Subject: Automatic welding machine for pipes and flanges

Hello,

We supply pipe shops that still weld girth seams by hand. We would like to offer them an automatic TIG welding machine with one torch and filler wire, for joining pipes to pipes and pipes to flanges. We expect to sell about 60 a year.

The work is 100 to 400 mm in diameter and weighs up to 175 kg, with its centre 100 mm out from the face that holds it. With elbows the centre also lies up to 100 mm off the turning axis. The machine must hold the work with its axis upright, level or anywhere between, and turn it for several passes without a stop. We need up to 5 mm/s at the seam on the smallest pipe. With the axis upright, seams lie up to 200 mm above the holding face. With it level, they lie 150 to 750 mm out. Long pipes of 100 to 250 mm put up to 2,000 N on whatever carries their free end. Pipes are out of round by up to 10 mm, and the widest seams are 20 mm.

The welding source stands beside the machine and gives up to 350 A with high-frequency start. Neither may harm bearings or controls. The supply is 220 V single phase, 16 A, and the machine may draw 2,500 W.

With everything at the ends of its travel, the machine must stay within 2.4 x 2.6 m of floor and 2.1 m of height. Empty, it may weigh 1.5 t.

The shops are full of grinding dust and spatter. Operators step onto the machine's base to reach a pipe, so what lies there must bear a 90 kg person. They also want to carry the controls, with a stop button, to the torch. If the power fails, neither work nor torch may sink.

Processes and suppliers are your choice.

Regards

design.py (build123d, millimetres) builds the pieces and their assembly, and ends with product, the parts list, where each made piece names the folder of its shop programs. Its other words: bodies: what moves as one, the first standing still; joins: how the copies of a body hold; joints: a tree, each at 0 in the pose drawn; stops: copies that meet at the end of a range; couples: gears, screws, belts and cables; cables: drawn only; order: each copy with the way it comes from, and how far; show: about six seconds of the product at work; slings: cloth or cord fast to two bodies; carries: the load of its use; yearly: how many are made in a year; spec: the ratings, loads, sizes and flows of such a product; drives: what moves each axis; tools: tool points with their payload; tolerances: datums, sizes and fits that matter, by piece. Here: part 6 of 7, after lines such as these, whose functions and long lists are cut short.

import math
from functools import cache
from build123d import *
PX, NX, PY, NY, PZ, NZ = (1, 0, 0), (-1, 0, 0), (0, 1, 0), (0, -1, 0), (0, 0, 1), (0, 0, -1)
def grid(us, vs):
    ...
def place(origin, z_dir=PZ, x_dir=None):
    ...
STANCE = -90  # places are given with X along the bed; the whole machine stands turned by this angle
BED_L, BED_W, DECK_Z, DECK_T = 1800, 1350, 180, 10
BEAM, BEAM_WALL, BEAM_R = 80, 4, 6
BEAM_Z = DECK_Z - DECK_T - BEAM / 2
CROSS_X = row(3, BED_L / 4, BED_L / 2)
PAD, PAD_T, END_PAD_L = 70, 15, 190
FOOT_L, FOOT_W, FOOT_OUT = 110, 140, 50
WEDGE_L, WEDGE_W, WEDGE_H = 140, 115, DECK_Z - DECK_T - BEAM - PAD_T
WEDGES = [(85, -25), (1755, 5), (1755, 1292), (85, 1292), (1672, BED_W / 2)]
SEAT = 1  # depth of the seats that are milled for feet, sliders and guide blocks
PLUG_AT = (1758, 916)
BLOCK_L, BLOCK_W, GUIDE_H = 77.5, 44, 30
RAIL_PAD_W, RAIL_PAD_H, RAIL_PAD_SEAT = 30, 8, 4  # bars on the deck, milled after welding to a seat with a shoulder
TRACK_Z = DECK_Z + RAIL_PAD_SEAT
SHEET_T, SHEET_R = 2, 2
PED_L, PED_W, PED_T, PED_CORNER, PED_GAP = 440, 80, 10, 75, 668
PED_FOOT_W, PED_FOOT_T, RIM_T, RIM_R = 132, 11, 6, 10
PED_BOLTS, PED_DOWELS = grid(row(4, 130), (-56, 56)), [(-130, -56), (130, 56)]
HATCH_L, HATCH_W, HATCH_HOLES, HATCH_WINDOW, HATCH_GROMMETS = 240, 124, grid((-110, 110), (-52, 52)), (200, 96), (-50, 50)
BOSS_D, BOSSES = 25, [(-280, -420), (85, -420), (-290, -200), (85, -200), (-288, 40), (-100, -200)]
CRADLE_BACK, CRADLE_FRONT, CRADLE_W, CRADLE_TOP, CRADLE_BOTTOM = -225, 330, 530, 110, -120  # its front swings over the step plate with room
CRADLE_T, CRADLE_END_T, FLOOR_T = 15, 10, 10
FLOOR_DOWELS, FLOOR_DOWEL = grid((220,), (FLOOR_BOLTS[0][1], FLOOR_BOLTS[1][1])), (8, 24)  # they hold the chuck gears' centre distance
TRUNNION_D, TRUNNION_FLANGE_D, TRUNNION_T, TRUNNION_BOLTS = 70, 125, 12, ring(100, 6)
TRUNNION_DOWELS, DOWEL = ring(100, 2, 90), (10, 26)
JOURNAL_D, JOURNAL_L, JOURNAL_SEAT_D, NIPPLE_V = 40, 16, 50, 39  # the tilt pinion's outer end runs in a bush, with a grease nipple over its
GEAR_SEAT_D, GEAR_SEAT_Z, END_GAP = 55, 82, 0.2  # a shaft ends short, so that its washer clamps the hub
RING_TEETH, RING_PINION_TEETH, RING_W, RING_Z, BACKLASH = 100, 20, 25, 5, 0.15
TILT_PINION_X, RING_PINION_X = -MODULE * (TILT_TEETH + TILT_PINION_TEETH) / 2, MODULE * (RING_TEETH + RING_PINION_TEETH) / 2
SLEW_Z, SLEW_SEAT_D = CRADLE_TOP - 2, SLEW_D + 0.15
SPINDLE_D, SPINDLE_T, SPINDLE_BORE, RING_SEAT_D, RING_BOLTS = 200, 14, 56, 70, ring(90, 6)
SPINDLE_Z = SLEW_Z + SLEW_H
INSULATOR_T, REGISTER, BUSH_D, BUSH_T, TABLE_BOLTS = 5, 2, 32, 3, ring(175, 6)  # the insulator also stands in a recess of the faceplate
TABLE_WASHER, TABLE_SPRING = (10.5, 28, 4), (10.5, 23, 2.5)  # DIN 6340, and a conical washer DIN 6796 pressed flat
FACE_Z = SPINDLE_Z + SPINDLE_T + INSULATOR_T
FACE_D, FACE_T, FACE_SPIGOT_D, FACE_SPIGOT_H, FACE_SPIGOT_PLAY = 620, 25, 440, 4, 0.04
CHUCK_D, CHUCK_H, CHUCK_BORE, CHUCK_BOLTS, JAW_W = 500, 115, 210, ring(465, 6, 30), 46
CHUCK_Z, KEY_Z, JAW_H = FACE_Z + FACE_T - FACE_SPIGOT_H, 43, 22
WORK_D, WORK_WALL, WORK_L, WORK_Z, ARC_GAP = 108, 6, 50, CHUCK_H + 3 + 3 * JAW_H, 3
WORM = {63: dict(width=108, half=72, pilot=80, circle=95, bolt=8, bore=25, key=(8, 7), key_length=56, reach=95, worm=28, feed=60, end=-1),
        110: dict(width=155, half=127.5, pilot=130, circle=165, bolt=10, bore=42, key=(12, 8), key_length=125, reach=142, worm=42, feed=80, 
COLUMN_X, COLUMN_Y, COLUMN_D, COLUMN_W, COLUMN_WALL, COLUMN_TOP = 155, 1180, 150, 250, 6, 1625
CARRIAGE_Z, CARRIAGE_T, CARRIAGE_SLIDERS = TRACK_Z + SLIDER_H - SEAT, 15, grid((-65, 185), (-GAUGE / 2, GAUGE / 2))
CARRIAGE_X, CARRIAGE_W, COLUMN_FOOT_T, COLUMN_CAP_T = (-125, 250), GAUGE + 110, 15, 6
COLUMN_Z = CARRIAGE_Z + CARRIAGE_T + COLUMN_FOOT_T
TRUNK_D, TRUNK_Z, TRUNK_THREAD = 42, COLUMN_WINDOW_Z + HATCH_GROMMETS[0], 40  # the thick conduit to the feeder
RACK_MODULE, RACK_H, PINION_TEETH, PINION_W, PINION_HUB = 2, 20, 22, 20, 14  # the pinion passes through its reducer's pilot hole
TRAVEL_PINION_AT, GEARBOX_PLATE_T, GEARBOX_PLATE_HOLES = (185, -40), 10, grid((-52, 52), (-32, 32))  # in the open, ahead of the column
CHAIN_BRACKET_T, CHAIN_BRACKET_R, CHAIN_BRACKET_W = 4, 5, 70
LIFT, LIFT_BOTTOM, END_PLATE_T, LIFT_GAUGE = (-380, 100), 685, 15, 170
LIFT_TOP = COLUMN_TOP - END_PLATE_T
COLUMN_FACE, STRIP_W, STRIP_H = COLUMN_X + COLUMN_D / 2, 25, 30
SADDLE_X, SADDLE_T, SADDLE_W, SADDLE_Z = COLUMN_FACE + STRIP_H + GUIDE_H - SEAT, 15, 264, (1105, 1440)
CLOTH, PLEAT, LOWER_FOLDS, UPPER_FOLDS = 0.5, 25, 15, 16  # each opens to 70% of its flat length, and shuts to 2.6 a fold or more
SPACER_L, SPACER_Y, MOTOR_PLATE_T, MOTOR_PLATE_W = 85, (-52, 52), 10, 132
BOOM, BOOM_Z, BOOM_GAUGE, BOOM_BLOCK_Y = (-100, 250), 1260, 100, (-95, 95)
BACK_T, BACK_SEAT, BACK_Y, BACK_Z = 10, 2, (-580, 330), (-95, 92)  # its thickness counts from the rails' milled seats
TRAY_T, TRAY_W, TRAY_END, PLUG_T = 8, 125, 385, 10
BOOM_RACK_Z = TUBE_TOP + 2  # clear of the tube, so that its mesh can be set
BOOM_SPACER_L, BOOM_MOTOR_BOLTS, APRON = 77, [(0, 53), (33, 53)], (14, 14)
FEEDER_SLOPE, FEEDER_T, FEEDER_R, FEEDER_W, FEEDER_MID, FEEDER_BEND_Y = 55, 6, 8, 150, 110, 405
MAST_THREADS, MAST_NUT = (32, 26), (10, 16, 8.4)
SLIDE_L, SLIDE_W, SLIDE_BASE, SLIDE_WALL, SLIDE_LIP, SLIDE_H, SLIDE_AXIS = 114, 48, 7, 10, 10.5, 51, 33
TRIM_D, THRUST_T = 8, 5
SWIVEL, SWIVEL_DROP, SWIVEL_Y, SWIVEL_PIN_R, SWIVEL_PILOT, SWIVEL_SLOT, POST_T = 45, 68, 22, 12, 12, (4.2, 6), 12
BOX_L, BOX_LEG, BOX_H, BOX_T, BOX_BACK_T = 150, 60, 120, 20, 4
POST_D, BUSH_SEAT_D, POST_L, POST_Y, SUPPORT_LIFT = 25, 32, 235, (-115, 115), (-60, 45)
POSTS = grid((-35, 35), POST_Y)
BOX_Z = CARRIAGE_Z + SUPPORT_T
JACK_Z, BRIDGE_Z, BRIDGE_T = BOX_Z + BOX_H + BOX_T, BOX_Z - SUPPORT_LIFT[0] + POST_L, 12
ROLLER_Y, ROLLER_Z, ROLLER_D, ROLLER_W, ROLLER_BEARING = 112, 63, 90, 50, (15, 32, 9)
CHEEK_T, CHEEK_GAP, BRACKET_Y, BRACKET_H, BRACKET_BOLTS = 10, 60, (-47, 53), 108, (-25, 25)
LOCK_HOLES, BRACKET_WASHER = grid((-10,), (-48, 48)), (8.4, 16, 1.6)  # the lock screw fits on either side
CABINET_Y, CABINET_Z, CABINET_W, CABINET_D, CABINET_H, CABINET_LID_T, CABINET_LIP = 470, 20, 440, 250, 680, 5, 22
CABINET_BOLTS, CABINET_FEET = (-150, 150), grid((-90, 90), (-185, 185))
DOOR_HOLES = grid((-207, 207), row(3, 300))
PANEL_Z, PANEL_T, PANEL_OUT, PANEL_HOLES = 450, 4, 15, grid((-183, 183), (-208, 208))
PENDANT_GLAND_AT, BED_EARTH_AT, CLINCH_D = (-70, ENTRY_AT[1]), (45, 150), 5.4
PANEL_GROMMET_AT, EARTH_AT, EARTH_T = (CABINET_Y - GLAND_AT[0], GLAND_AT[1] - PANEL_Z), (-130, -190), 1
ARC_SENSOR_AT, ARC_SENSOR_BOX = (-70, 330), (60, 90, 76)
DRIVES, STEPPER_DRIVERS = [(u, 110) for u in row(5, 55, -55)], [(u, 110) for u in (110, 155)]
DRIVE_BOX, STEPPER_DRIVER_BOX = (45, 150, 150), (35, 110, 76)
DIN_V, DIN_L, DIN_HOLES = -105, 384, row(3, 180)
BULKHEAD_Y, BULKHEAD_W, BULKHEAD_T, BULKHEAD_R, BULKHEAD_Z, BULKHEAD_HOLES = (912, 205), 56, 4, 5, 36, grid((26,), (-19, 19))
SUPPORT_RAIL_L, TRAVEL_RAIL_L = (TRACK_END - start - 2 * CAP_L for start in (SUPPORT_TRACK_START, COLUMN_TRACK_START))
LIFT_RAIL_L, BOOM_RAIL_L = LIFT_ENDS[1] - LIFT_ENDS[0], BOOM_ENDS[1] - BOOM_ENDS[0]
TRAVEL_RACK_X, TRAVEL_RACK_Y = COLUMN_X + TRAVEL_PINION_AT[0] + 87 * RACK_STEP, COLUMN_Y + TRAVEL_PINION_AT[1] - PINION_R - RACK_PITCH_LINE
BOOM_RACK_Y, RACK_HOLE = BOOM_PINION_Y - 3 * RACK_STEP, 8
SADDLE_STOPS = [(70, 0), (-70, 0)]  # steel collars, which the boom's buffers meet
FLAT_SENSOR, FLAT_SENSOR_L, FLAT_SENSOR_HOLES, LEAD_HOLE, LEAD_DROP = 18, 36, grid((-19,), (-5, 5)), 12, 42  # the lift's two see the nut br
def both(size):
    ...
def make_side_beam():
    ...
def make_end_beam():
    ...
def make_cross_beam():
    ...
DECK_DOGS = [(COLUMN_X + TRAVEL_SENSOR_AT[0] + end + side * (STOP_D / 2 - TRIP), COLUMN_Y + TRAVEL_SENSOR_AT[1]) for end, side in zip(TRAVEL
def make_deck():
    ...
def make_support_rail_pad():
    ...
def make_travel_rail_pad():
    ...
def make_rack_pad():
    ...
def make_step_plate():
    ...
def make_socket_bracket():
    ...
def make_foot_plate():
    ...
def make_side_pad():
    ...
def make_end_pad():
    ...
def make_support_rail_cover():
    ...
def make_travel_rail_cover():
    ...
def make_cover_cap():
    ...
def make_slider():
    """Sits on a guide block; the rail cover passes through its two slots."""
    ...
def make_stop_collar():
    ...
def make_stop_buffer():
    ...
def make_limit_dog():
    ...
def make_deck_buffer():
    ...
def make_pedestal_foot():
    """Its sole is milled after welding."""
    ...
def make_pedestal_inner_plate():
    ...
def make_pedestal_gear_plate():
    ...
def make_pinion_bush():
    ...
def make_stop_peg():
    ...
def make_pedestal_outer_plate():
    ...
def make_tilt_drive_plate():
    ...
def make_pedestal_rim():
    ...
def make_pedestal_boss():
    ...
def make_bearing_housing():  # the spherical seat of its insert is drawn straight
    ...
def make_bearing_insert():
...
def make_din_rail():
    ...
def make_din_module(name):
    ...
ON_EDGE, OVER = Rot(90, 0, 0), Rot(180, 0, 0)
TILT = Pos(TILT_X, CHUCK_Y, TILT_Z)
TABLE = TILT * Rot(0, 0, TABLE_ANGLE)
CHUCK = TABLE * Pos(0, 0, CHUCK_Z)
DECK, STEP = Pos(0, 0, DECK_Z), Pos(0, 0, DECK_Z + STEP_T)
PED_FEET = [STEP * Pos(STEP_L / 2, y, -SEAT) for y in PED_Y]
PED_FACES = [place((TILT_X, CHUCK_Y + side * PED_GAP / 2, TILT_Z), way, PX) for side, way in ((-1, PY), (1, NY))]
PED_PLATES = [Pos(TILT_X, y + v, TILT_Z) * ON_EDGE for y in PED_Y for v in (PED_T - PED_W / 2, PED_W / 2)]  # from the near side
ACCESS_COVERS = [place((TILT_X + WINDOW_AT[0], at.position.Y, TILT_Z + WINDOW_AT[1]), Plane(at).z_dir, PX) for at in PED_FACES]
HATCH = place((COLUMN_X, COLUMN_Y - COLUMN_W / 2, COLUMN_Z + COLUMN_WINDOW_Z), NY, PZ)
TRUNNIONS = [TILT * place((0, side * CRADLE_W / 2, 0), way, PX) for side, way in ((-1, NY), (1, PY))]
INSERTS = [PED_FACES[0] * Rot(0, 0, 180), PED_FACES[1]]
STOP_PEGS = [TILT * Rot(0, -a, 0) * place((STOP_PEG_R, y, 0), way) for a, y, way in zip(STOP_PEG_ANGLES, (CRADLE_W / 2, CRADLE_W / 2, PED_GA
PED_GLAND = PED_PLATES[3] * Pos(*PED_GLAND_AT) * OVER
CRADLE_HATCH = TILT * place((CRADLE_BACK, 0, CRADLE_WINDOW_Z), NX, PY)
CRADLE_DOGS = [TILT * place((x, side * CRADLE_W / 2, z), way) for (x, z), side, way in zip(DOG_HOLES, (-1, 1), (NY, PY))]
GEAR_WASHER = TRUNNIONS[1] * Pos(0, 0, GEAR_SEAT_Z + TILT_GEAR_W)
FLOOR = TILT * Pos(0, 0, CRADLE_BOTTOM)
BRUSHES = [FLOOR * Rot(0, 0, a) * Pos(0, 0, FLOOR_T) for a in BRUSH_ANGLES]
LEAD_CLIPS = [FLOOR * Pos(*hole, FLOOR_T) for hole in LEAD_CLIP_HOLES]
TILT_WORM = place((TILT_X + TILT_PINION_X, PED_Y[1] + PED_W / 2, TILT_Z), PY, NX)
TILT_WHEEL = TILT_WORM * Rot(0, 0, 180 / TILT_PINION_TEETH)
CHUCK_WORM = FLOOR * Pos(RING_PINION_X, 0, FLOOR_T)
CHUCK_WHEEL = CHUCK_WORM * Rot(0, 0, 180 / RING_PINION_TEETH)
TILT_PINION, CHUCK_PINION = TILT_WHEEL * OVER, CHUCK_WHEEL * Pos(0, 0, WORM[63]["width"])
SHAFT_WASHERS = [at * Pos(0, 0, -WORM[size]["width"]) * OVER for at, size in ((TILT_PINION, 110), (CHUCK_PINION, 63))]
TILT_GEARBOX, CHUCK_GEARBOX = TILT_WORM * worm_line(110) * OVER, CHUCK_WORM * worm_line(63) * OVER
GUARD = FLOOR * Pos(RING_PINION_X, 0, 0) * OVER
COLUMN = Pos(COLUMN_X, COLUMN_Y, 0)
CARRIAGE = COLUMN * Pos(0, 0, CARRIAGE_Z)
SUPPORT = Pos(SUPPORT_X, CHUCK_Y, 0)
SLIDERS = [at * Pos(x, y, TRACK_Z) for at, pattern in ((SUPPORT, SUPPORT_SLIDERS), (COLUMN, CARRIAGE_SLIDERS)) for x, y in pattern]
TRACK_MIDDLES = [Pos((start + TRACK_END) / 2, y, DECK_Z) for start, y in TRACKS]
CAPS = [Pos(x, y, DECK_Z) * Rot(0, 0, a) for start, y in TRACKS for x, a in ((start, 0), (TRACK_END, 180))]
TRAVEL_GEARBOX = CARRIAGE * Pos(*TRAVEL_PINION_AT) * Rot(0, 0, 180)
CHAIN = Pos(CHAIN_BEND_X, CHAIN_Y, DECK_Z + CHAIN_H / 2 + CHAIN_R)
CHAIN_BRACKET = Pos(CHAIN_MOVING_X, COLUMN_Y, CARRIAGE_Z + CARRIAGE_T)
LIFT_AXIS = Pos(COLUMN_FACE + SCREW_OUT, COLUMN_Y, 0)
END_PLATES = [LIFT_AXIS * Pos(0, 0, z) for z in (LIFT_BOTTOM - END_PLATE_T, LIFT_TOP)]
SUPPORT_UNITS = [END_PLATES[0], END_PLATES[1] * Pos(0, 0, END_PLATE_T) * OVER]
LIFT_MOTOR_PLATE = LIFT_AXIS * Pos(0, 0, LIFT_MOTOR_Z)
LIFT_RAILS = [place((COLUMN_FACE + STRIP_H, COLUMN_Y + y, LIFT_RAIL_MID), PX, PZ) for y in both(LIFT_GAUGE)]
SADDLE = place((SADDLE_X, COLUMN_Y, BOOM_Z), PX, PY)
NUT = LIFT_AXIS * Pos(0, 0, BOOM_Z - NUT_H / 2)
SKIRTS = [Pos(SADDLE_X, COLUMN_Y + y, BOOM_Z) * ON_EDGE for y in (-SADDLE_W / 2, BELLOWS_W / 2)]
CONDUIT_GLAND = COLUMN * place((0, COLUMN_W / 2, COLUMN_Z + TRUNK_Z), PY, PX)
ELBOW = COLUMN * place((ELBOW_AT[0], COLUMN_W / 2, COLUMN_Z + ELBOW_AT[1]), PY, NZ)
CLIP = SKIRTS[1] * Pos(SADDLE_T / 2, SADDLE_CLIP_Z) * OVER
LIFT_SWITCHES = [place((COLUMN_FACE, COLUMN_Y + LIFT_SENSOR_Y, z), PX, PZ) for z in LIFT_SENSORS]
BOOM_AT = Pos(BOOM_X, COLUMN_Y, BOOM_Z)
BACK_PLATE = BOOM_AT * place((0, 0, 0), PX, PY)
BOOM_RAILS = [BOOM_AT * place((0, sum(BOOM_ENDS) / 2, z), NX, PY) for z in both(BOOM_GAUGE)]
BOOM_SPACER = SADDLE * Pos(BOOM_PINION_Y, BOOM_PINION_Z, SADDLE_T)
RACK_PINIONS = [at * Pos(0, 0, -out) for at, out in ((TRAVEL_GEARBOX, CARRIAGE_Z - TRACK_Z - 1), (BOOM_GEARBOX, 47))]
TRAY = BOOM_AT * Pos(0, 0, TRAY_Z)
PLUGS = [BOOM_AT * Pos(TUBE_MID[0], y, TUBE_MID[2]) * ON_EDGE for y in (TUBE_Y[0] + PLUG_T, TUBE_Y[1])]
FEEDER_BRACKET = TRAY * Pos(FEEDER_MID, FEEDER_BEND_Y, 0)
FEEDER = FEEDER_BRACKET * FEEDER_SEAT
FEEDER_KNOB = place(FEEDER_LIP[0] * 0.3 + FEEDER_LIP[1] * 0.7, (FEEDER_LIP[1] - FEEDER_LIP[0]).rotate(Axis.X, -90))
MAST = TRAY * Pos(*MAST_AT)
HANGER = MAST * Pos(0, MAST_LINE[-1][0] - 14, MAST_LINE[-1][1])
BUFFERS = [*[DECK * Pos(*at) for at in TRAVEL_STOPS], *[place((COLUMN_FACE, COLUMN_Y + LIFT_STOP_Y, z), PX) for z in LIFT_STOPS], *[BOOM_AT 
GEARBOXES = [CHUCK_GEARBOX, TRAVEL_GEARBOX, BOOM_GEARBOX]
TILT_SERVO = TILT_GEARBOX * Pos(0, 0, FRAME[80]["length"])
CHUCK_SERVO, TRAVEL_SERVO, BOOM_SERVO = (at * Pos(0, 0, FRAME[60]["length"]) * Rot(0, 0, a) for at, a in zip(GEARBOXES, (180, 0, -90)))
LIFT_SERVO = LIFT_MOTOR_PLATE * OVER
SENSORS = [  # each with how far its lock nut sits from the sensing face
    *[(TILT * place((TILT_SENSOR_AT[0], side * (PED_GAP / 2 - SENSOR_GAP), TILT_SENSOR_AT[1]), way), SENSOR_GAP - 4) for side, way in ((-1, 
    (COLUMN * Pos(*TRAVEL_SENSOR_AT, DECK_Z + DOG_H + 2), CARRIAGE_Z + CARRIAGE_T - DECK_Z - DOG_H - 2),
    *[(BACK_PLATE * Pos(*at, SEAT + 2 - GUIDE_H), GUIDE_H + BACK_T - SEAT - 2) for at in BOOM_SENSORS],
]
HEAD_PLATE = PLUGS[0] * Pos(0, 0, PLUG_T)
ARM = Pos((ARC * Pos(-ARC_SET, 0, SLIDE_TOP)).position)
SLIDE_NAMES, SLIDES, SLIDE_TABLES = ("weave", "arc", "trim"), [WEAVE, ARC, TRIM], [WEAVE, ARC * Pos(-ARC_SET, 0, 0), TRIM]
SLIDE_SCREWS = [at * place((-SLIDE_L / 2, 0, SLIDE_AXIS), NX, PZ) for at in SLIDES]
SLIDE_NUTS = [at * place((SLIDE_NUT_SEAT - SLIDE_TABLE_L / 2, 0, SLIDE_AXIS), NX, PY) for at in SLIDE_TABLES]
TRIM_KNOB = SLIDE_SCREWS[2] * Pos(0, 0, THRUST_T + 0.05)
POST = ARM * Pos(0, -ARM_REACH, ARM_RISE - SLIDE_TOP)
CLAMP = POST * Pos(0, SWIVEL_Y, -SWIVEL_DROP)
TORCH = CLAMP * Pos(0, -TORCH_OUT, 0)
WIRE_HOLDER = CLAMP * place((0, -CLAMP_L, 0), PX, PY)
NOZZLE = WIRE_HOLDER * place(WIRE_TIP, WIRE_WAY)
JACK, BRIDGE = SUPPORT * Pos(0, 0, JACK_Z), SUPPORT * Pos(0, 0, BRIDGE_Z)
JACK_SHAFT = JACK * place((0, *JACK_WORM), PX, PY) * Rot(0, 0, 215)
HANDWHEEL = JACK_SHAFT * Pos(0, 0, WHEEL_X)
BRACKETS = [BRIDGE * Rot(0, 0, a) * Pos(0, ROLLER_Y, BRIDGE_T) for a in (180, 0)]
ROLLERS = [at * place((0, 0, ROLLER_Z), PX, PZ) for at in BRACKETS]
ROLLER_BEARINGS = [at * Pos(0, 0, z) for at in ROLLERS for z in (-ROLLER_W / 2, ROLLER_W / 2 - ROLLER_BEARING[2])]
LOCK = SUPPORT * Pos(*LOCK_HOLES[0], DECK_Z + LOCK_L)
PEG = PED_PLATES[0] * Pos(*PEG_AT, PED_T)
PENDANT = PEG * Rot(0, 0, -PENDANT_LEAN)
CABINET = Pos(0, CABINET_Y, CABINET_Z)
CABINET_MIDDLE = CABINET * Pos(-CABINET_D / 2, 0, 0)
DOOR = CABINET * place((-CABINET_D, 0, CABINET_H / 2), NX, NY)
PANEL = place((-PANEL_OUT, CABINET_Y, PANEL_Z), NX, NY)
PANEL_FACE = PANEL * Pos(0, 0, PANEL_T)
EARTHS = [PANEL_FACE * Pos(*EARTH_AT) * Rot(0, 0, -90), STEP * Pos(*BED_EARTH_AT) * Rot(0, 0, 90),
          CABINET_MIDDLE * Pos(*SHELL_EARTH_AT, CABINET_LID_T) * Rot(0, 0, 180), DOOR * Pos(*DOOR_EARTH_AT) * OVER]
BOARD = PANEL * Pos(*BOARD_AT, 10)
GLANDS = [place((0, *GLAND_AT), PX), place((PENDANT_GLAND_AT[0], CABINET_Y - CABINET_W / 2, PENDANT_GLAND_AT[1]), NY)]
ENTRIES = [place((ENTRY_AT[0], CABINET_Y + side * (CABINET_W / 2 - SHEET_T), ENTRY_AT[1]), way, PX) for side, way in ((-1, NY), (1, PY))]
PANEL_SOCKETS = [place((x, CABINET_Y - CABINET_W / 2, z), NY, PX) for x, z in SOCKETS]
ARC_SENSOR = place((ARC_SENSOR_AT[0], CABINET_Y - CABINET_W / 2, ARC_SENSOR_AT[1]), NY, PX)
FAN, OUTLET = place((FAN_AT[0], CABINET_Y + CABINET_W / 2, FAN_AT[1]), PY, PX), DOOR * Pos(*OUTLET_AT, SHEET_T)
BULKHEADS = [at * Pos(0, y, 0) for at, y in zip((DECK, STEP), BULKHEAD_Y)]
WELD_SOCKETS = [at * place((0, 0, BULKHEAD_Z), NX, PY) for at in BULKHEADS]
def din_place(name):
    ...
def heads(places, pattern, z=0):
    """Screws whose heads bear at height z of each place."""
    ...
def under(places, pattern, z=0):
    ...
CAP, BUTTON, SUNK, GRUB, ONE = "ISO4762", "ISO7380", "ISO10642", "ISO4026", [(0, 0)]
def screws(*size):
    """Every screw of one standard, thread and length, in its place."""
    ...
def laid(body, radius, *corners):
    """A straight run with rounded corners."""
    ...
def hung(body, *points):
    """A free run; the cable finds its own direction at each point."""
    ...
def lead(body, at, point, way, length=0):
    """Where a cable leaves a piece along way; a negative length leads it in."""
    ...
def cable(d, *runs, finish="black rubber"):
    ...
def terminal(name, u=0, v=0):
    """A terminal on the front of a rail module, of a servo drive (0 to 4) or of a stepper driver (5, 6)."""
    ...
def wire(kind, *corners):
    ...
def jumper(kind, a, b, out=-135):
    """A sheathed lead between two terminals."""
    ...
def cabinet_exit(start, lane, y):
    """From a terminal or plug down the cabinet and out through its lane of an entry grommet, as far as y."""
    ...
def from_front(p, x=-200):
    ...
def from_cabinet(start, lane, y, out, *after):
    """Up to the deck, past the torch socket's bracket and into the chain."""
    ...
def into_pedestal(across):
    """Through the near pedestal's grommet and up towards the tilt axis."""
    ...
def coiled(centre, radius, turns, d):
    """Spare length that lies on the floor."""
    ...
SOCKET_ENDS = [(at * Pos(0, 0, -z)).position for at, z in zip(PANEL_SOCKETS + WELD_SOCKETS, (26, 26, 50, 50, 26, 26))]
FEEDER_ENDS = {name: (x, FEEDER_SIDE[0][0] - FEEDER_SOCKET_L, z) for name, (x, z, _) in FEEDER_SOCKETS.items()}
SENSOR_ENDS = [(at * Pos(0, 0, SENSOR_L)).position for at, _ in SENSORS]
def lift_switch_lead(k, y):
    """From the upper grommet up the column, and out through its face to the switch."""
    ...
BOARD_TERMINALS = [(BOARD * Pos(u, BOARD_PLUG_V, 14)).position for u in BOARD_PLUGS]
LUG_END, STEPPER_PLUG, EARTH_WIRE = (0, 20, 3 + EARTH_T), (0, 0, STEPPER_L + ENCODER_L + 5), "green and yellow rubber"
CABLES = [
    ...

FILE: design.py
    # Limit switches: tilt, travel, lift, boom
    cable(4, laid("frame", 13, *cabinet_exit(from_front(terminal("PLC", 25, -12)), "switch", 225)), hung("frame", (-140, 172, 140), (-20, 165, 236), (100, 168, 300)),
          laid("frame", 14, *into_pedestal((-13, 7)), (SENSOR_ENDS[0].X, 48, SENSOR_ENDS[0].Z), SENSOR_ENDS[0])),
    cable(4, laid("frame", 14, *cabinet_exit(from_front(terminal("PLC", 15, -12)), "switch 0", 905), (-60, 905, 300), (PED_GLAND * Pos(0, 0, 50)).position, (PED_GLAND * Pos(0, 0, -24)).position,
                  (150, 830, 420), (150, 830, 520), (SENSOR_ENDS[1].X, 832, SENSOR_ENDS[1].Z), SENSOR_ENDS[1])),
    cable(4, from_cabinet(from_front(terminal("PLC", 5, -12)), "switch 1", 960, 14, (380, 1020, 425), (380, SENSOR_ENDS[2].Y, 400), SENSOR_ENDS[2] + (0, 0, 30), SENSOR_ENDS[2])),
    lift_switch_lead(0, 944), lift_switch_lead(1, 952),
    cable(4, laid("boom", 14, SENSOR_ENDS[3], (500, SENSOR_ENDS[3].Y, SENSOR_ENDS[3].Z), (500, 1470, 1290), (470, 1500, 1440)), lead("boom", FEEDER, FEEDER_ENDS["head"], NY, -10)),
    cable(4, laid("boom", 14, SENSOR_ENDS[4], (400, SENSOR_ENDS[4].Y, SENSOR_ENDS[4].Z), (400, 860, 1204), (400, 1380, 1204), (495, 1420, 1195), (495, 1470, 1290), (465, 1500, 1440)),
          lead("boom", FEEDER, FEEDER_ENDS["head"], NY, -10)),
    cable(7, laid("frame", 23, *from_front(terminal("Terminal strip", -5, -12), -110), (PENDANT_GLAND_AT[0], 600, PENDANT_GLAND_AT[1]), (PENDANT_GLAND_AT[0], 220, PENDANT_GLAND_AT[1])),
          hung("frame", (-62, 165, 70), (20, 135, 12)), coiled((200, 280), 150, 3, 7), hung("frame", (290, 80, 28), (235, -14, 50), (200, -24, 190)),
          lead("frame", PENDANT, (120, PENDANT_V[0] - 16, 30), NY, -20)),
    # Inside the cabinet: mains
    wire("mains", SOCKET_ENDS[0], SOCKET_ENDS[0] + (0, 64, 0), SOCKET_ENDS[2] + (0, 40, -8), SOCKET_ENDS[2] + (0, 0, -8)),
    wire("mains", SOCKET_ENDS[2] + (0, 0, 8), SOCKET_ENDS[2] + (0, 40, 8), (-165, 340, 390), *from_front(terminal("Breaker", 0, -12), -150)[::-1]),
    jumper("mains", terminal("Breaker", 8, 12), terminal("Mains filter", 8, 12)), jumper("mains", terminal("Mains filter", -4, 12), terminal("Contactor", 0, 12)),
    jumper("mains", terminal("Mains filter", 0, -12), terminal("Power supply", 10, -16), -145), jumper("mains", terminal("Contactor", -12, 12), terminal(4, 12, -60), -195),
    *[jumper("mains", terminal(k, 5, -50), terminal(k + 1, -5, -50), -195) for k in range(4)],
    # 24 V, each branch through its fuse
    jumper("24 V", terminal("Power supply", 0, 12), terminal("Fuse module", 0, 16)), jumper("24 V", terminal("Fuse module", 0, 8), terminal("Safety relay", 4, 12), -150),
    jumper("24 V", terminal("Fuse module", 0, 0), terminal("PLC", 20, 12)), jumper("24 V", terminal("Fuse module", 0, -8), terminal("Terminal strip", 20, 6), -150),
    wire("24 V", *from_front(terminal("Fuse module", 0, -16), -130), (-140, 600, 294), (FAN * Pos(0, -44, -24)).position),
    # Stop chain: both buttons in series, then contactor, safe torque off, stepper drivers, brakes and PLC outputs
    wire("signal", SOCKET_ENDS[3], (-205, terminal("Safety relay").Y, SOCKET_ENDS[3].Z), *from_front(terminal("Safety relay", 0, 18), -205)[::-1]),
    jumper("signal", terminal("Terminal strip", 5, -6), terminal("Safety relay", 0, -12), -165), jumper("24 V", terminal("Safety relay", 0, 0), terminal("Contactor", 0, 0)),
    jumper("signal", terminal("Safety relay", -6, 12), terminal(4, -8, 0), -185), *[jumper("signal", terminal(k, 8, 0), terminal(k + 1, -8, 0), -185) for k in range(4)],
    *[jumper("24 V", terminal("Safety relay", 0, 6), terminal(k, 0, -30), -160) for k in (5, 6)],
    jumper("24 V", terminal("Safety relay", 0, -6), terminal("PLC", 34, -4), -150), jumper("24 V", terminal("Safety relay", -6, -16), BOARD_TERMINALS[3]),
    # Bus, steppers, and the PLC's signals for pendant, feeder and welder
    jumper("signal", terminal("PLC", -32, 12), terminal(0, -8, 40), -195), *[jumper("signal", terminal(k, 8, 40), terminal(k + 1, -8, 40), -185) for k in range(6)],
    *[jumper("stepper", terminal(k, 0, -45), terminal("Terminal strip", 8 * (k - 6), 14), -225) for k in (5, 6)],
    *[jumper("signal", terminal("PLC", -10 * k, 0), terminal("Terminal strip", 16 - 10 * k, 0), -120 - 8 * k) for k in range(3)],
    wire("signal", *from_front(terminal("Terminal strip", 22, -12), -180), SOCKET_ENDS[1] + (0, 40, 0), SOCKET_ENDS[1]),
    # Interface board: the tilt and lift drives and the PLC work its relays; its outputs go to the two brakes and to the welder's start
    *[jumper("24 V", start, BOARD_TERMINALS[k], out) for k, (start, out) in enumerate(((terminal(3, 12, -68), -205), (terminal(1, 12, -68), -205), (terminal("PLC", -25, -18), -135)))],
    *[jumper("24 V", BOARD_TERMINALS[k] - (0, 13, 0), end, -215) for k, end in enumerate((terminal(3, 0, -68), terminal(1, 0, -68), terminal("Terminal strip", 15, -12)))],
    # Chuck brake: its drive works the relay on the rail, which the safety relay feeds
    jumper("24 V", terminal(4, -12, -68), terminal("Brake relay", 0, 16), -205), jumper("24 V", terminal("Brake relay", 0, 0), terminal(4, 0, -68), -215),
    jumper("24 V", terminal("Safety relay", 6, -16), terminal("Brake relay", 0, -16), -155),
    # Earth: from the inlet to the panel, and from the terminal strip to the bed, the shell and the door
    cable(3, lead("frame", PANEL_SOCKETS[0], (0, 0, -26), NZ, 20), hung("frame", (-150, 420, 215), (-60, 525, 250)), lead("frame", EARTHS[0], LUG_END, PY, -12), finish=EARTH_WIRE),
    cable(3, laid("frame", 10, *cabinet_exit(from_front(terminal("Terminal strip", -25, -12), -190), "earth", 230)), hung("frame", (-130, 185, 160), (-45, 152, 204)),
          lead("frame", EARTHS[1], LUG_END, PY, -12), finish=EARTH_WIRE),
    cable(3, laid("frame", 10, *from_front(terminal("Terminal strip", -25, -4), -100), (-110, 560, 200)), hung("frame", (-160, 520, 70)), lead("frame", EARTHS[2], LUG_END, PY, -12), finish=EARTH_WIRE),
    cable(3, laid("frame", 10, *from_front(terminal("Terminal strip", -25, 4), -210), (-225, 560, 250)), hung("frame", (-232, 560, 110)), lead("frame", EARTHS[3], LUG_END, PY, -12), finish=EARTH_WIRE),
]

if __name__ == "__main__":
    assembly = Compound(children=[
        *[Pos(BED_L / 2, y, BEAM_Z) * Rot(0, 0, a) * make_side_beam() for y, a in ((BEAM / 2, 0), (BED_W - BEAM / 2, 180))],  # Side beam
        *[Pos(x, BED_W / 2, BEAM_Z) * Rot(0, 0, a) * make_end_beam() for x, a in ((BEAM / 2, -90), (BED_L - BEAM / 2, 90))],  # End beam
        *[Pos(x, BED_W / 2, BEAM_Z) * Rot(0, 0, 90) * make_cross_beam() for x in CROSS_X],  # Cross beam
        Pos(0, 0, DECK_Z - DECK_T) * make_deck(),  # Deck-1
        DECK * make_step_plate(),  # Step plate-1
        *[Pos(x, y, WEDGE_H) * Rot(0, 0, a) * make_foot_plate() for x in (FOOT_L / 2, BED_L - FOOT_L / 2) for y, a in ((0, 0), (BED_W, 180))],  # Foot plate
        *[Pos(x, y, WEDGE_H) * make_side_pad() for x, y in grid(CROSS_X, (PAD / 2, BED_W - PAD / 2))],  # Side pad
        Pos(BED_L - END_PAD_L / 2, BED_W / 2, WEDGE_H) * make_end_pad(),  # End pad-1
        *[Pos(*at) * make_wedge_mount() for at in WEDGES],  # Levelling wedge
        DECK * Pos(*PLUG_AT) * make_deck_buffer(),  # Deck buffer-1
        *[at * make_support_rail_pad() for at in TRACK_MIDDLES[:2]],  # Support rail pad
        *[at * make_travel_rail_pad() for at in TRACK_MIDDLES[2:]],  # Travel rail pad
        Pos(TRAVEL_RACK_X, TRAVEL_RACK_Y + RACK_H / 2, DECK_Z) * make_rack_pad(),  # Rack pad-1
        *[at * Pos(0, 0, RAIL_PAD_SEAT) * make_rail(SUPPORT_RAIL_L) for at in TRACK_MIDDLES[:2]],  # Support rail
        *[at * Pos(0, 0, RAIL_PAD_SEAT) * make_rail(TRAVEL_RAIL_L) for at in TRACK_MIDDLES[2:]],  # Travel rail
        *[at * make_support_rail_cover() for at in TRACK_MIDDLES[:2]],  # Support rail cover
        *[at * make_travel_rail_cover() for at in TRACK_MIDDLES[2:]],  # Travel rail cover
        *[at * make_cover_cap() for at in CAPS],  # Cover cap
        *[at * make_slider() for at in SLIDERS],  # Slider
        *[at * make_guide_block() for at in SLIDERS],  # Guide block
        *[SADDLE * Pos(y, z, SEAT - GUIDE_H) * Rot(0, 0, 90) * make_guide_block() for y, z in LIFT_BLOCKS],  # Guide block
        *[SADDLE * Pos(y, z, SADDLE_T - SEAT + GUIDE_H) * OVER * make_guide_block() for y, z in BOOM_BLOCKS],  # Guide block
        *[at * make_stop_buffer() for at in BUFFERS],  # Stop buffer
        *[at * make_stop_collar() for at in heads(SADDLE, SADDLE_STOPS, SADDLE_T)],  # Stop collar
        *[at * make_limit_dog() for at in CRADLE_DOGS + heads(DECK, DECK_DOGS)],  # Limit dog
        *[at * make_sensor() for at, _ in SENSORS],  # Limit switch
        *[at * Pos(0, 0, z) * make_nut(12, 17, 4) for at, z in SENSORS],  # Switch nut
        *[at * make_flat_sensor() for at in LIFT_SWITCHES],  # Lift switch
        *[at * Pos(-LEAD_DROP, 0, -COLUMN_WALL) * make_grommet(COLUMN_WALL, LEAD_HOLE, lip=1) for at in LIFT_SWITCHES],  # Lead grommet
        Pos(TRAVEL_RACK_X, TRAVEL_RACK_Y, TRACK_Z) * make_travel_rack(),  # Travel rack-1
        CHAIN * make_drag_chain(),  # Drag chain-1

        *[at * make_pedestal_foot() for at in PED_FEET],  # Pedestal foot
        *[at * make_pin(*DOWEL) for at in under(PED_FEET, PED_DOWELS, PED_FOOT_T)],  # Foot dowel
        PED_PLATES[0] * make_pedestal_outer_plate(),  # Pedestal outer plate-1
        PED_PLATES[1] * make_pedestal_inner_plate(),  # Pedestal inner plate-1
        PED_PLATES[2] * make_pedestal_gear_plate(),  # Pedestal gear plate-1
        PED_FACES[1] * Pos(TILT_PINION_X, 0) * make_pinion_bush(),  # Pinion bush-1
        PED_FACES[1] * Pos(TILT_PINION_X, NIPPLE_V) * make_grease_nipple(),  # Grease nipple-1
        *[at * make_stop_peg() for at in STOP_PEGS],  # Stop peg
        PED_PLATES[3] * make_tilt_drive_plate(),  # Tilt drive plate-1
        *[at * Pos(0, 0, PED_FOOT_T) * Rot(0, 0, a) * ON_EDGE * make_pedestal_rim() for at in PED_FEET for a in (0, 180)],  # Pedestal rim
        *[at * make_pedestal_boss() for at in under(PED_PLATES[2], BOSSES)],  # Pedestal boss
        *[at * make_bearing_housing() for at in PED_FACES],  # Bearing housing
        *[at * make_bearing_insert() for at in INSERTS],  # Trunnion bearing inner ring
        PED_PLATES[0] * Pos(0, 0, PED_T) * make_end_cap(),  # End cap-1
        *[at * make_access_cover() for at in ACCESS_COVERS],  # Access cover
        HATCH * make_column_cover(),  # Column cover-1
        *[at * make_grommet() for at in [ACCESS_COVERS[0], *heads(HATCH, grid(HATCH_GROMMETS, (0,)))]],  # Grommet
        ACCESS_COVERS[1] * make_grommet(shut=True),  # Membrane grommet-1
        PEG * make_pendant_peg(),  # Pendant peg-1
        PENDANT * make_pendant(),  # Pendant-1
        PENDANT * Pos(0, 0, PENDANT_T - 2) * make_pendant_screen(),  # Pendant screen-1
        PENDANT * place((PENDANT_U[0], -110, 20), NX) * make_stop_button(),  # Stop button-1

        TILT_WORM * make_worm_case(110),  # Tilt worm case-1
        TILT_WHEEL * make_worm_wheel(110),  # Tilt worm wheel-1
        TILT_WORM * worm_line(110) * make_worm(110),  # Tilt worm-1
        TILT_GEARBOX * make_planetary(80),  # Tilt planetary-1
        TILT_SERVO * make_motor_adapter(80),  # Tilt adapter-1
        TILT_GEARBOX * make_planet_carrier(80),  # Tilt carrier-1
        TILT_GEARBOX * make_sun_shaft(80),  # Tilt sun-1
        TILT_SERVO * make_servo("750 brake"),  # Tilt servo-1
        TILT_SERVO * make_servo_rotor("750 brake"),  # Tilt rotor-1
        TILT_PINION * make_tilt_pinion(),  # Tilt pinion-1
        TILT_PINION * Pos(WORM[110]["bore"] / 2, 0, -WORM[110]["width"] / 2) * make_key(WORM[110]["key"], WORM[110]["key_length"]),  # Tilt pinion key-1
        TRUNNIONS[1] * Pos(0, 0, GEAR_SEAT_Z) * make_tilt_gear(),  # Tilt gear-1
        *[at * make_gear_washer() for at in (GEAR_WASHER, SHAFT_WASHERS[0])],  # Gear washer
        SHAFT_WASHERS[1] * make_shaft_washer(),  # Shaft washer-1

        TILT * Pos(0, 0, CRADLE_TOP - CRADLE_T) * make_cradle_top(),  # Cradle top-1
        *[TILT * Pos(0, y, 0) * ON_EDGE * make_cradle_side() for y in (CRADLE_T - CRADLE_W / 2, CRADLE_W / 2)],  # Cradle side
        TILT * place((CRADLE_FRONT - CRADLE_END_T, 0, 0), PX, PY) * make_cradle_end(),  # Cradle end-1
        TILT * place((CRADLE_BACK, 0, 0), PX, PY) * make_cradle_back(),  # Cradle back-1
        CRADLE_HATCH * make_cradle_cover(),  # Cradle cover-1
        TILT * Pos(0, 0, CRADLE_TOP) * make_plinth(),  # Plinth-1
        FLOOR * make_cradle_floor(),  # Cradle floor-1
        *[at * make_pin(*FLOOR_DOWEL) for at in heads(FLOOR, FLOOR_DOWELS)],  # Floor dowel
        TRUNNIONS[0] * make_cable_trunnion(),  # Cable trunnion-1
        TRUNNIONS[1] * make_drive_trunnion(),  # Drive trunnion-1
        *[at * make_pin(*DOWEL) for at in under(TRUNNIONS, TRUNNION_DOWELS, TRUNNION_T)],  # Trunnion dowel
        TILT * Pos(0, 0, SLEW_Z) * make_slew_outer(),  # Slewing outer ring-1
        TABLE * Pos(0, 0, SLEW_Z) * make_slew_inner(),  # Slewing inner ring-1
        CHUCK_WORM * make_worm_case(63),  # Chuck worm case-1
        CHUCK_WHEEL * make_worm_wheel(63),  # Chuck worm wheel-1
        CHUCK_WORM * worm_line(63) * make_worm(63),  # Chuck worm-1
        CHUCK_GEARBOX * make_planetary(60),  # Chuck planetary-1
        CHUCK_SERVO * make_motor_adapter(60),  # Chuck adapter-1
        CHUCK_GEARBOX * make_planet_carrier(60),  # Chuck carrier-1
        CHUCK_GEARBOX * make_sun_shaft(60),  # Chuck sun-1
        CHUCK_SERVO * make_servo("200 brake"),  # Chuck servo-1
        CHUCK_SERVO * make_servo_rotor("200 brake"),  # Chuck rotor-1
        TRAVEL_SERVO * make_servo("400"),  # Travel servo-1
        TRAVEL_SERVO * make_servo_rotor("400"),  # Travel rotor-1
        CHUCK_PINION * make_chuck_pinion(),  # Chuck pinion-1
        CHUCK_PINION * Pos(WORM[63]["bore"] / 2, 0, -WORM[63]["width"] / 2) * make_key(WORM[63]["key"], WORM[63]["key_length"]),  # Chuck pinion key-1
        GUARD * make_shaft_guard(),  # Shaft guard-1
        *[at * make_brush_holder() for at in BRUSHES],  # Brush holder
        *[at * make_brush() for at in BRUSHES],  # Brush
        *[at * make_lead_clip() for at in LEAD_CLIPS],  # Lead clip
        TABLE * Pos(0, 0, SPINDLE_Z) * make_spindle(),  # Spindle-1
        TABLE * Pos(0, 0, RING_Z) * make_ring_gear(),  # Ring gear-1
        TABLE * Pos(0, 0, SPINDLE_Z + SPINDLE_T) * make_insulator(),  # Insulator-1
        TABLE * Pos(0, 0, FACE_Z) * make_faceplate(),  # Faceplate-1
        *[at * make_insulating_bush() for at in heads(TABLE, TABLE_BOLTS, FACE_Z + FACE_T)],  # Insulating bush
        *[at * make_ring(*TABLE_WASHER) for at in heads(TABLE, TABLE_BOLTS, FACE_Z + FACE_T + BUSH_T)],  # Table washer
        *[at * make_ring(*TABLE_SPRING) for at in heads(TABLE, TABLE_BOLTS, FACE_Z + FACE_T + BUSH_T + TABLE_WASHER[2])],  # Table conical washer
        TABLE * Pos(0, 0, FACE_Z + REGISTER) * make_collector_stem(),  # Collector stem-1
        CHUCK * make_chuck_body(),  # Chuck body-1
        CHUCK * make_chuck_scroll(),  # Chuck scroll-1
        *[CHUCK * Rot(0, 0, a) * place((CHUCK_D / 2, 0, KEY_Z), PX, PZ) * make_chuck_key_pinion() for a in KEY_ANGLES],  # Chuck key pinion
        *[CHUCK * Rot(0, 0, a) * Pos(0, 0, CHUCK_H) * make_chuck_jaw() for a in JAW_ANGLES],  # Chuck jaw
        CHUCK * Pos(0, 0, WORK_Z) * make_workpiece(),  # Workpiece-1

        CARRIAGE * make_carriage_plate(),  # Carriage plate-1

        TRAVEL_GEARBOX * Pos(0, 0, -GEARBOX_PLATE_T) * make_gearbox_plate(),  # Gearbox plate-1
        *[at * make_planetary(60) for at in GEARBOXES[1:]],  # Rack planetary
        *[at * make_motor_adapter(60) for at in (TRAVEL_SERVO, BOOM_SERVO)],  # Rack adapter
        *[at * make_planet_carrier(60) for at in GEARBOXES[1:]],  # Rack carrier
        *[at * make_sun_shaft(60) for at in GEARBOXES[1:]],  # Rack sun
        *[at * make_rack_pinion() for at in RACK_PINIONS],  # Rack pinion
        CHAIN_BRACKET * make_chain_bracket(),  # Chain bracket-1
        *[at * make_nut(6, 10, 7) for at in under(CHAIN_BRACKET, CHAIN_SHELF_HOLES, CHAIN_SHELF_Z - CHAIN_BRACKET_T)],  # Chain nut
        CARRIAGE * Pos(0, 0, CARRIAGE_T) * make_column_foot(),  # Column foot-1
        COLUMN * Pos(0, 0, COLUMN_Z) * make_column(),  # Column-1
        COLUMN * Pos(0, 0, COLUMN_TOP - COLUMN_CAP_T) * make_column_cap(),  # Column cap-1
        *[place((COLUMN_FACE, COLUMN_Y + y, STRIP_MID), PX, PZ) * make_guide_strip() for y in both(LIFT_GAUGE)],  # Guide strip
        *[at * make_rail(LIFT_RAIL_L) for at in LIFT_RAILS],  # Lift rail
        *[at * make_lift_end_plate() for at in END_PLATES],  # Lift end plate
        SUPPORT_UNITS[0] * make_support_unit(UNIT_FIXED),  # Fixed unit-1
        SUPPORT_UNITS[0] * Pos(0, 0, -UNIT_FIXED[0]) * make_ring(17, 30, sum(UNIT_FIXED)),  # Fixed unit sleeve-1
        SUPPORT_UNITS[0] * Pos(0, 0, -UNIT_FIXED[0] - 13) * make_nut(17, 24, 13),  # Bearing lock nut-1
        SUPPORT_UNITS[1] * make_support_unit(UNIT_FLOATING),  # Floating unit-1
        SUPPORT_UNITS[1] * Pos(0, 0, -UNIT_FLOATING[0]) * make_ring(17, 30, sum(UNIT_FLOATING)),  # Floating unit sleeve-1
        LIFT_AXIS * Pos(0, 0, SCREW_SHOULDERS[0]) * make_ball_screw(),  # Ball screw-1
        NUT * make_ball_nut(),  # Ball nut-1
        LIFT_MOTOR_PLATE * Pos(0, 0, 12) * make_coupling(),  # Coupling-1
        *[at * make_motor_spacer() for at in heads(LIFT_MOTOR_PLATE, grid((0,), SPACER_Y), MOTOR_PLATE_T)],  # Motor spacer
        LIFT_MOTOR_PLATE * make_lift_motor_plate(),  # Lift motor plate-1
        LIFT_SERVO * make_servo("400 brake"),  # Lift servo-1
        LIFT_SERVO * make_servo_rotor("400 brake"),  # Lift rotor-1
        LIFT_MOTOR_PLATE * make_motor_hood(),  # Motor hood-1
        Pos(COLUMN_FACE, COLUMN_Y, LIFT_BOTTOM) * make_bellows(SADDLE_Z[0] - LIFT_BOTTOM, LOWER_FOLDS),  # Lower bellows-1
        Pos(COLUMN_FACE, COLUMN_Y, SADDLE_Z[1]) * make_bellows(LIFT_TOP - SADDLE_Z[1], UPPER_FOLDS),  # Upper bellows-1

        SADDLE * make_saddle(),  # Saddle-1
        *[at * make_saddle_skirt() for at in SKIRTS],  # Saddle skirt
        CONDUIT_GLAND * make_conduit_gland(),  # Conduit gland-1
        CONDUIT_GLAND * Pos(0, 0, -COLUMN_WALL - 7) * make_nut(TRUNK_THREAD, 50, 7),  # Conduit nut-1
        ELBOW * make_conduit_elbow(),  # Conduit elbow-1
        CLIP * make_conduit_clip(),  # Conduit clip-1
        LIFT_AXIS * Pos(0, 0, BOOM_Z) * make_nut_bracket(),  # Nut bracket-1
        BOOM_SPACER * make_boom_motor_spacer(),  # Boom motor spacer-1
        BOOM_SPACER * Pos(0, 0, BOOM_SPACER_L) * make_boom_motor_plate(),  # Boom motor plate-1
        BOOM_SERVO * make_servo("200"),  # Boom servo-1
        BOOM_SERVO * make_servo_rotor("200"),  # Boom rotor-1
        BACK_PLATE * make_boom_back_plate(),  # Boom back plate-1
        *[at * make_rail(BOOM_RAIL_L) for at in BOOM_RAILS],  # Boom rail
        BACK_PLATE * Pos(BOOM_RACK_Y, BOOM_RACK_Z, BACK_T) * make_boom_rack(),  # Boom rack-1
        BOOM_AT * Pos(*TUBE_MID) * make_boom_tube(),  # Boom tube-1
        *[at * make_boom_plug() for at in PLUGS],  # Boom plug
        TRAY * make_boom_tray(),  # Boom tray-1
        FEEDER_BRACKET * make_feeder_bracket(),  # Feeder bracket-1
        FEEDER * make_feeder(),  # Wire feeder-1
        FEEDER * place((FEEDER_W / 2 - 3, 0, 0), PX, PY) * make_feeder_door(),  # Feeder door-1
        FEEDER * FEEDER_KNOB * make_feeder_knob(),  # Feeder knob-1
        FEEDER * place((SPOOL_X[0], *SPOOL_AT), PX) * make_spool(),  # Wire spool-1
        MAST * make_hose_mast(),  # Hose mast-1
        *[MAST * Pos(0, 0, z) * make_nut(*MAST_NUT) for z in (TRAY_T, -MAST_NUT[2])],  # Mast nut
        HANGER * make_hose_hanger(),  # Hose hanger-1
        HANGER * place((0, -HANGER_GAP / 2, 0), NY) * make_nut(*MAST_NUT),  # Mast nut-3
        HANGER * place((0, HANGER_GAP / 2, 0), PY) * make_dome_nut(),  # Dome nut-1

        HEAD_PLATE * make_head_plate(),  # Head plate-1
        *[at * make_slide_frame() for at in SLIDES],  # Slide frame
        *[at * make_slide_table() for at in SLIDE_TABLES],  # Slide table
        *[at * Pos(0, 0, SLIDE_BASE) * make_slide_rail() for at in SLIDES],  # Slide rail
        *[at * Pos(0, 0, SLIDE_BASE) * make_slide_block() for at in SLIDE_TABLES],  # Slide block
        *[at * make_slide_nut(8.06) for at in SLIDE_NUTS[:2]],  # Slide nut
        SLIDE_NUTS[2] * make_slide_nut(TRIM_D),  # Trim nut-1
        *[at * make_stepper() for at in SLIDE_SCREWS[:2]],  # Stepper
        *[at * make_stepper_screw() for at in SLIDE_SCREWS[:2]],  # Stepper screw
        SLIDE_SCREWS[2] * make_trim_screw(),  # Trim screw-1
        SLIDE_SCREWS[2] * make_thrust_plate(),  # Thrust plate-1
        TRIM_KNOB * make_trim_knob(),  # Trim knob-1
        ARM * make_torch_arm(),  # Torch arm-1
        POST * make_swivel_post(),  # Swivel post-1
        CLAMP * make_torch_clamp(),  # Torch clamp-1
        CLAMP * place((0, -8, -SWIVEL_PIN_R), PY) * make_pin(4, 12),  # Swivel pin-1
        CLAMP * place((0, POST_T, 0), PY) * make_swivel_screw(),  # Swivel screw-1
        TORCH * make_torch(),  # Torch-1
        TORCH * make_torch_sleeve(),  # Torch sleeve-1
        TORCH * make_gas_cup(),  # Gas cup-1
        WIRE_HOLDER * make_wire_holder(),  # Wire holder-1
        NOZZLE * make_wire_nozzle(),  # Wire nozzle-1
        NOZZLE * make_nozzle_sleeve(),  # Nozzle sleeve-1

        SUPPORT * Pos(0, 0, CARRIAGE_Z) * make_support_base(),  # Support base-1
        *[SUPPORT * Pos(0, y, BOX_Z) * make_support_leg() for y in POST_Y],  # Support leg
        SUPPORT * place((BEAM_R - BOX_L / 2, 0, BOX_Z), PX, PY) * make_support_back(),  # Support back-1
        SUPPORT * Pos(0, 0, BOX_Z + BOX_H) * make_support_top(),  # Support top-1
        *[at * make_post_bush() for at in heads(JACK, POSTS)],  # Post bush
        *[at * make_support_post() for at in heads(BRIDGE, POSTS, -POST_L)],  # Support post
        BRIDGE * make_support_bridge(),  # Support bridge-1
        LOCK * make_lock_screw(),  # Lock screw-1
        JACK * make_jack(),  # Jack-1
        JACK * make_jack_screw(),  # Jack screw-1
        JACK_SHAFT * make_jack_worm(),  # Jack worm-1
        HANDWHEEL * make_handwheel(),  # Handwheel-1
        HANDWHEEL * Pos(50, 0, 22) * make_crank_handle(),  # Crank handle-1
        *[at * place((x, 0, 0), PX, PY) * make_roller_cheek() for at in BRACKETS for x in (-AXLE_L / 2, CHEEK_GAP / 2)],  # Roller cheek
        *[at * make_roller_sole() for at in BRACKETS],  # Roller sole
        *[at * make_ring(*BRACKET_WASHER) for at in under(BRACKETS, grid((0,), BRACKET_BOLTS), -BRIDGE_T)],  # Bracket washer
        *[at * Pos(0, BRACKET_Y[1], 0) * ON_EDGE * make_roller_back() for at in BRACKETS],  # Roller back
        *[at * make_roller() for at in ROLLERS],  # Roller
        *[at * make_roller_hub() for at in ROLLERS],  # Roller hub
        *[at * bearing_ring(ROLLER_BEARING, False) for at in ROLLER_BEARINGS],  # Roller bearing outer ring
        *[at * bearing_ring(ROLLER_BEARING, True) for at in ROLLER_BEARINGS],  # Roller bearing inner ring
        *[at * side * Pos(0, 0, ROLLER_W / 2) * make_roller_spacer() for at in ROLLERS for side in (OVER, Location())],  # Roller spacer
        *[at * make_roller_axle() for at in ROLLERS],  # Roller axle
        *[at * Pos(0, 0, AXLE_L / 2 + 0.2) * Rot(0, 0, 180) * make_e_clip(12, 23, 1.3) for at in ROLLERS],  # Axle clip

        CABINET * make_cabinet_shell(),  # Cabinet shell-1
        CABINET_MIDDLE * make_cabinet_bottom(),  # Cabinet bottom-1
        CABINET_MIDDLE * Pos(0, 0, CABINET_H - CABINET_LID_T) * make_cabinet_top(),  # Cabinet top-1
        *[at * make_cabinet_foot() for at in heads(CABINET_MIDDLE, CABINET_FEET)],  # Cabinet foot
        DOOR * make_cabinet_door(),  # Cabinet door-1
        *[at * make_clinch_nut() for at in under(DOOR, DOOR_HOLES, -SHEET_T)],  # Door nut
        *[at * make_clinch_nut() for at in under(ARC_SENSOR, tab_holes(ONE, ARC_SENSOR_BOX), -SHEET_T)],  # Sensor nut
        *[at * make_door_seal() for at in heads(DOOR, grid((0,), both(CABINET_H - CABINET_LID_T)), -SHEET_T)],  # Door seal
        ENTRIES[0] * make_near_entry_grommet(),  # Near entry grommet-1
        ENTRIES[1] * make_far_entry_grommet(),  # Far entry grommet-1
        FAN * make_vent(24),  # Filter fan-1
        OUTLET * make_vent(8),  # Outlet filter-1
        ARC_SENSOR * make_driver(ARC_SENSOR_BOX),  # Arc sensor-1
        *[at * make_ring(6, 8.7, PANEL_OUT) for at in heads(PANEL, PANEL_HOLES, -PANEL_OUT)],  # Panel standoff
        PANEL * make_mounting_panel(),  # Mounting panel-1
        PANEL * Pos(*PANEL_GROMMET_AT) * make_grommet(PANEL_T),  # Panel grommet-1
        *[at * make_ring(4.3, 8, EARTH_T) for at in EARTHS],  # Earth lock washer
        *[at * Pos(0, 0, EARTH_T) * make_earth_lug() for at in EARTHS],  # Earth lug
        EARTHS[3] * Pos(0, 0, 2 * EARTH_T) * make_nut(4, 7, 3.2),  # Earth nut-1
        *[at * make_driver(DRIVE_BOX) for at in heads(PANEL_FACE, DRIVES)],  # Servo drive
        *[at * make_driver(STEPPER_DRIVER_BOX) for at in heads(PANEL_FACE, STEPPER_DRIVERS)],  # Stepper driver
        PANEL_FACE * Pos(0, DIN_V, 0) * make_din_rail(),  # DIN rail-1
        din_place("Breaker") * make_din_module("Breaker"),  # Breaker-1
        din_place("Mains filter") * make_din_module("Mains filter"),  # Mains filter-1
        din_place("Contactor") * make_din_module("Contactor"),  # Contactor-1
        din_place("Safety relay") * make_din_module("Safety relay"),  # Safety relay-1
        din_place("Power supply") * make_din_module("Power supply"),  # Power supply-1
        din_place("Fuse module") * make_din_module("Fuse module"),  # Fuse module-1
        din_place("PLC") * make_din_module("PLC"),  # PLC-1
        din_place("Terminal strip") * make_din_module("Terminal strip"),  # Terminal strip-1
        din_place("Brake relay") * make_din_module("Brake relay"),  # Brake relay-1
        *[at * make_ring(3, 4.2, 10) for at in heads(PANEL, PANEL_BOARD_HOLES)],  # Board standoff
        BOARD * make_interface_board(),  # Interface board-1
        PED_GLAND * make_lead_gland(),  # Lead gland-1
        *[at * make_gland() for at in GLANDS],  # Gland
        *[at * Pos(0, 0, -SHEET_T - 5) * make_nut(20, 26, 5) for at in GLANDS],  # Gland nut
        PANEL_SOCKETS[0] * make_panel_socket(),  # Mains inlet-1
        PANEL_SOCKETS[1] * make_panel_socket(),  # Welder socket-1
        PANEL_SOCKETS[2] * make_panel_switch(True),  # Main switch-1
        PANEL_SOCKETS[3] * make_panel_switch(False),  # Cabinet stop button-1
        *[at * make_socket_bracket() for at in BULKHEADS],  # Socket bracket
        WELD_SOCKETS[0] * make_panel_socket(),  # Torch socket-1
        WELD_SOCKETS[1] * make_panel_socket(),  # Return socket-1
        *[at * make_nut(30, 38, 6) for at in heads(PANEL_SOCKETS, ONE, -SHEET_T - 6) + heads(WELD_SOCKETS, ONE, -BULKHEAD_T - 6)],  # Socket nut

        *screws(CAP, 3, 8),  # Cap screw M3x8
        *screws(CAP, 3, 10),  # Cap screw M3x10
        *screws(CAP, 3, 12),  # Cap screw M3x12
        *screws(CAP, 3, 25),  # Cap screw M3x25
        *screws(CAP, 3, 40),  # Cap screw M3x40
        *screws(CAP, 4, 8),  # Cap screw M4x8
        *screws(CAP, 4, 16),  # Cap screw M4x16
        *screws(CAP, 5, 10),  # Cap screw M5x10
        *screws(CAP, 5, 16),  # Cap screw M5x16
        *screws(CAP, 5, 20),  # Cap screw M5x20
        *screws(CAP, 5, 30),  # Cap screw M5x30
        *screws(CAP, 6, 12),  # Cap screw M6x12
        *screws(CAP, 6, 14),  # Cap screw M6x14
        *screws(CAP, 6, 16),  # Cap screw M6x16
        *screws(CAP, 6, 20),  # Cap screw M6x20
        *screws(CAP, 6, 25),  # Cap screw M6x25
        *screws(CAP, 6, 35),  # Cap screw M6x35
        *screws(CAP, 6, 100),  # Cap screw M6x100
        *screws(CAP, 8, 16),  # Cap screw M8x16
        *screws(CAP, 8, 20),  # Cap screw M8x20
        *screws(CAP, 8, 25),  # Cap screw M8x25
        *screws(CAP, 8, 30),  # Cap screw M8x30
        *screws(CAP, 8, 110),  # Cap screw M8x110
        *screws(CAP, 10, 25),  # Cap screw M10x25
        *screws(CAP, 10, 30),  # Cap screw M10x30
        *screws(CAP, 10, 40),  # Cap screw M10x40
        *screws(CAP, 10, 50),  # Cap screw M10x50
        *screws(CAP, 12, 25),  # Cap screw M12x25
        *screws(CAP, 12, 30),  # Cap screw M12x30
        *screws(CAP, 16, 120),  # Cap screw M16x120
        *screws(BUTTON, 4, 8),  # Button screw M4x8
        *screws(BUTTON, 4, 10),  # Button screw M4x10
        *screws(BUTTON, 4, 12),  # Button screw M4x12
        *screws(BUTTON, 5, 10),  # Button screw M5x10
        *screws(BUTTON, 5, 12),  # Button screw M5x12
        *screws(BUTTON, 5, 16),  # Button screw M5x16
        *screws(SUNK, 4, 16),  # Countersunk screw M4x16
        *screws(SUNK, 5, 12),  # Countersunk screw M5x12
        *screws(SUNK, 5, 20),  # Countersunk screw M5x20
        *screws(SUNK, 6, 20),  # Countersunk screw M6x20
        *screws(SUNK, 6, 25),  # Countersunk screw M6x25
        *screws(SUNK, 8, 25),  # Countersunk screw M8x25
        *screws(GRUB, 4, 5),  # Set screw M4x5
        *screws(GRUB, 4, 8),  # Set screw M4x8
        *screws(GRUB, 5, 6),  # Set screw M5x6
        *screws(GRUB, 5, 8),  # Set screw M5x8
        *screws(GRUB, 10, 10),  # Set screw M10x10
    ])
    assembly.move(Rot(0, 0, STANCE))
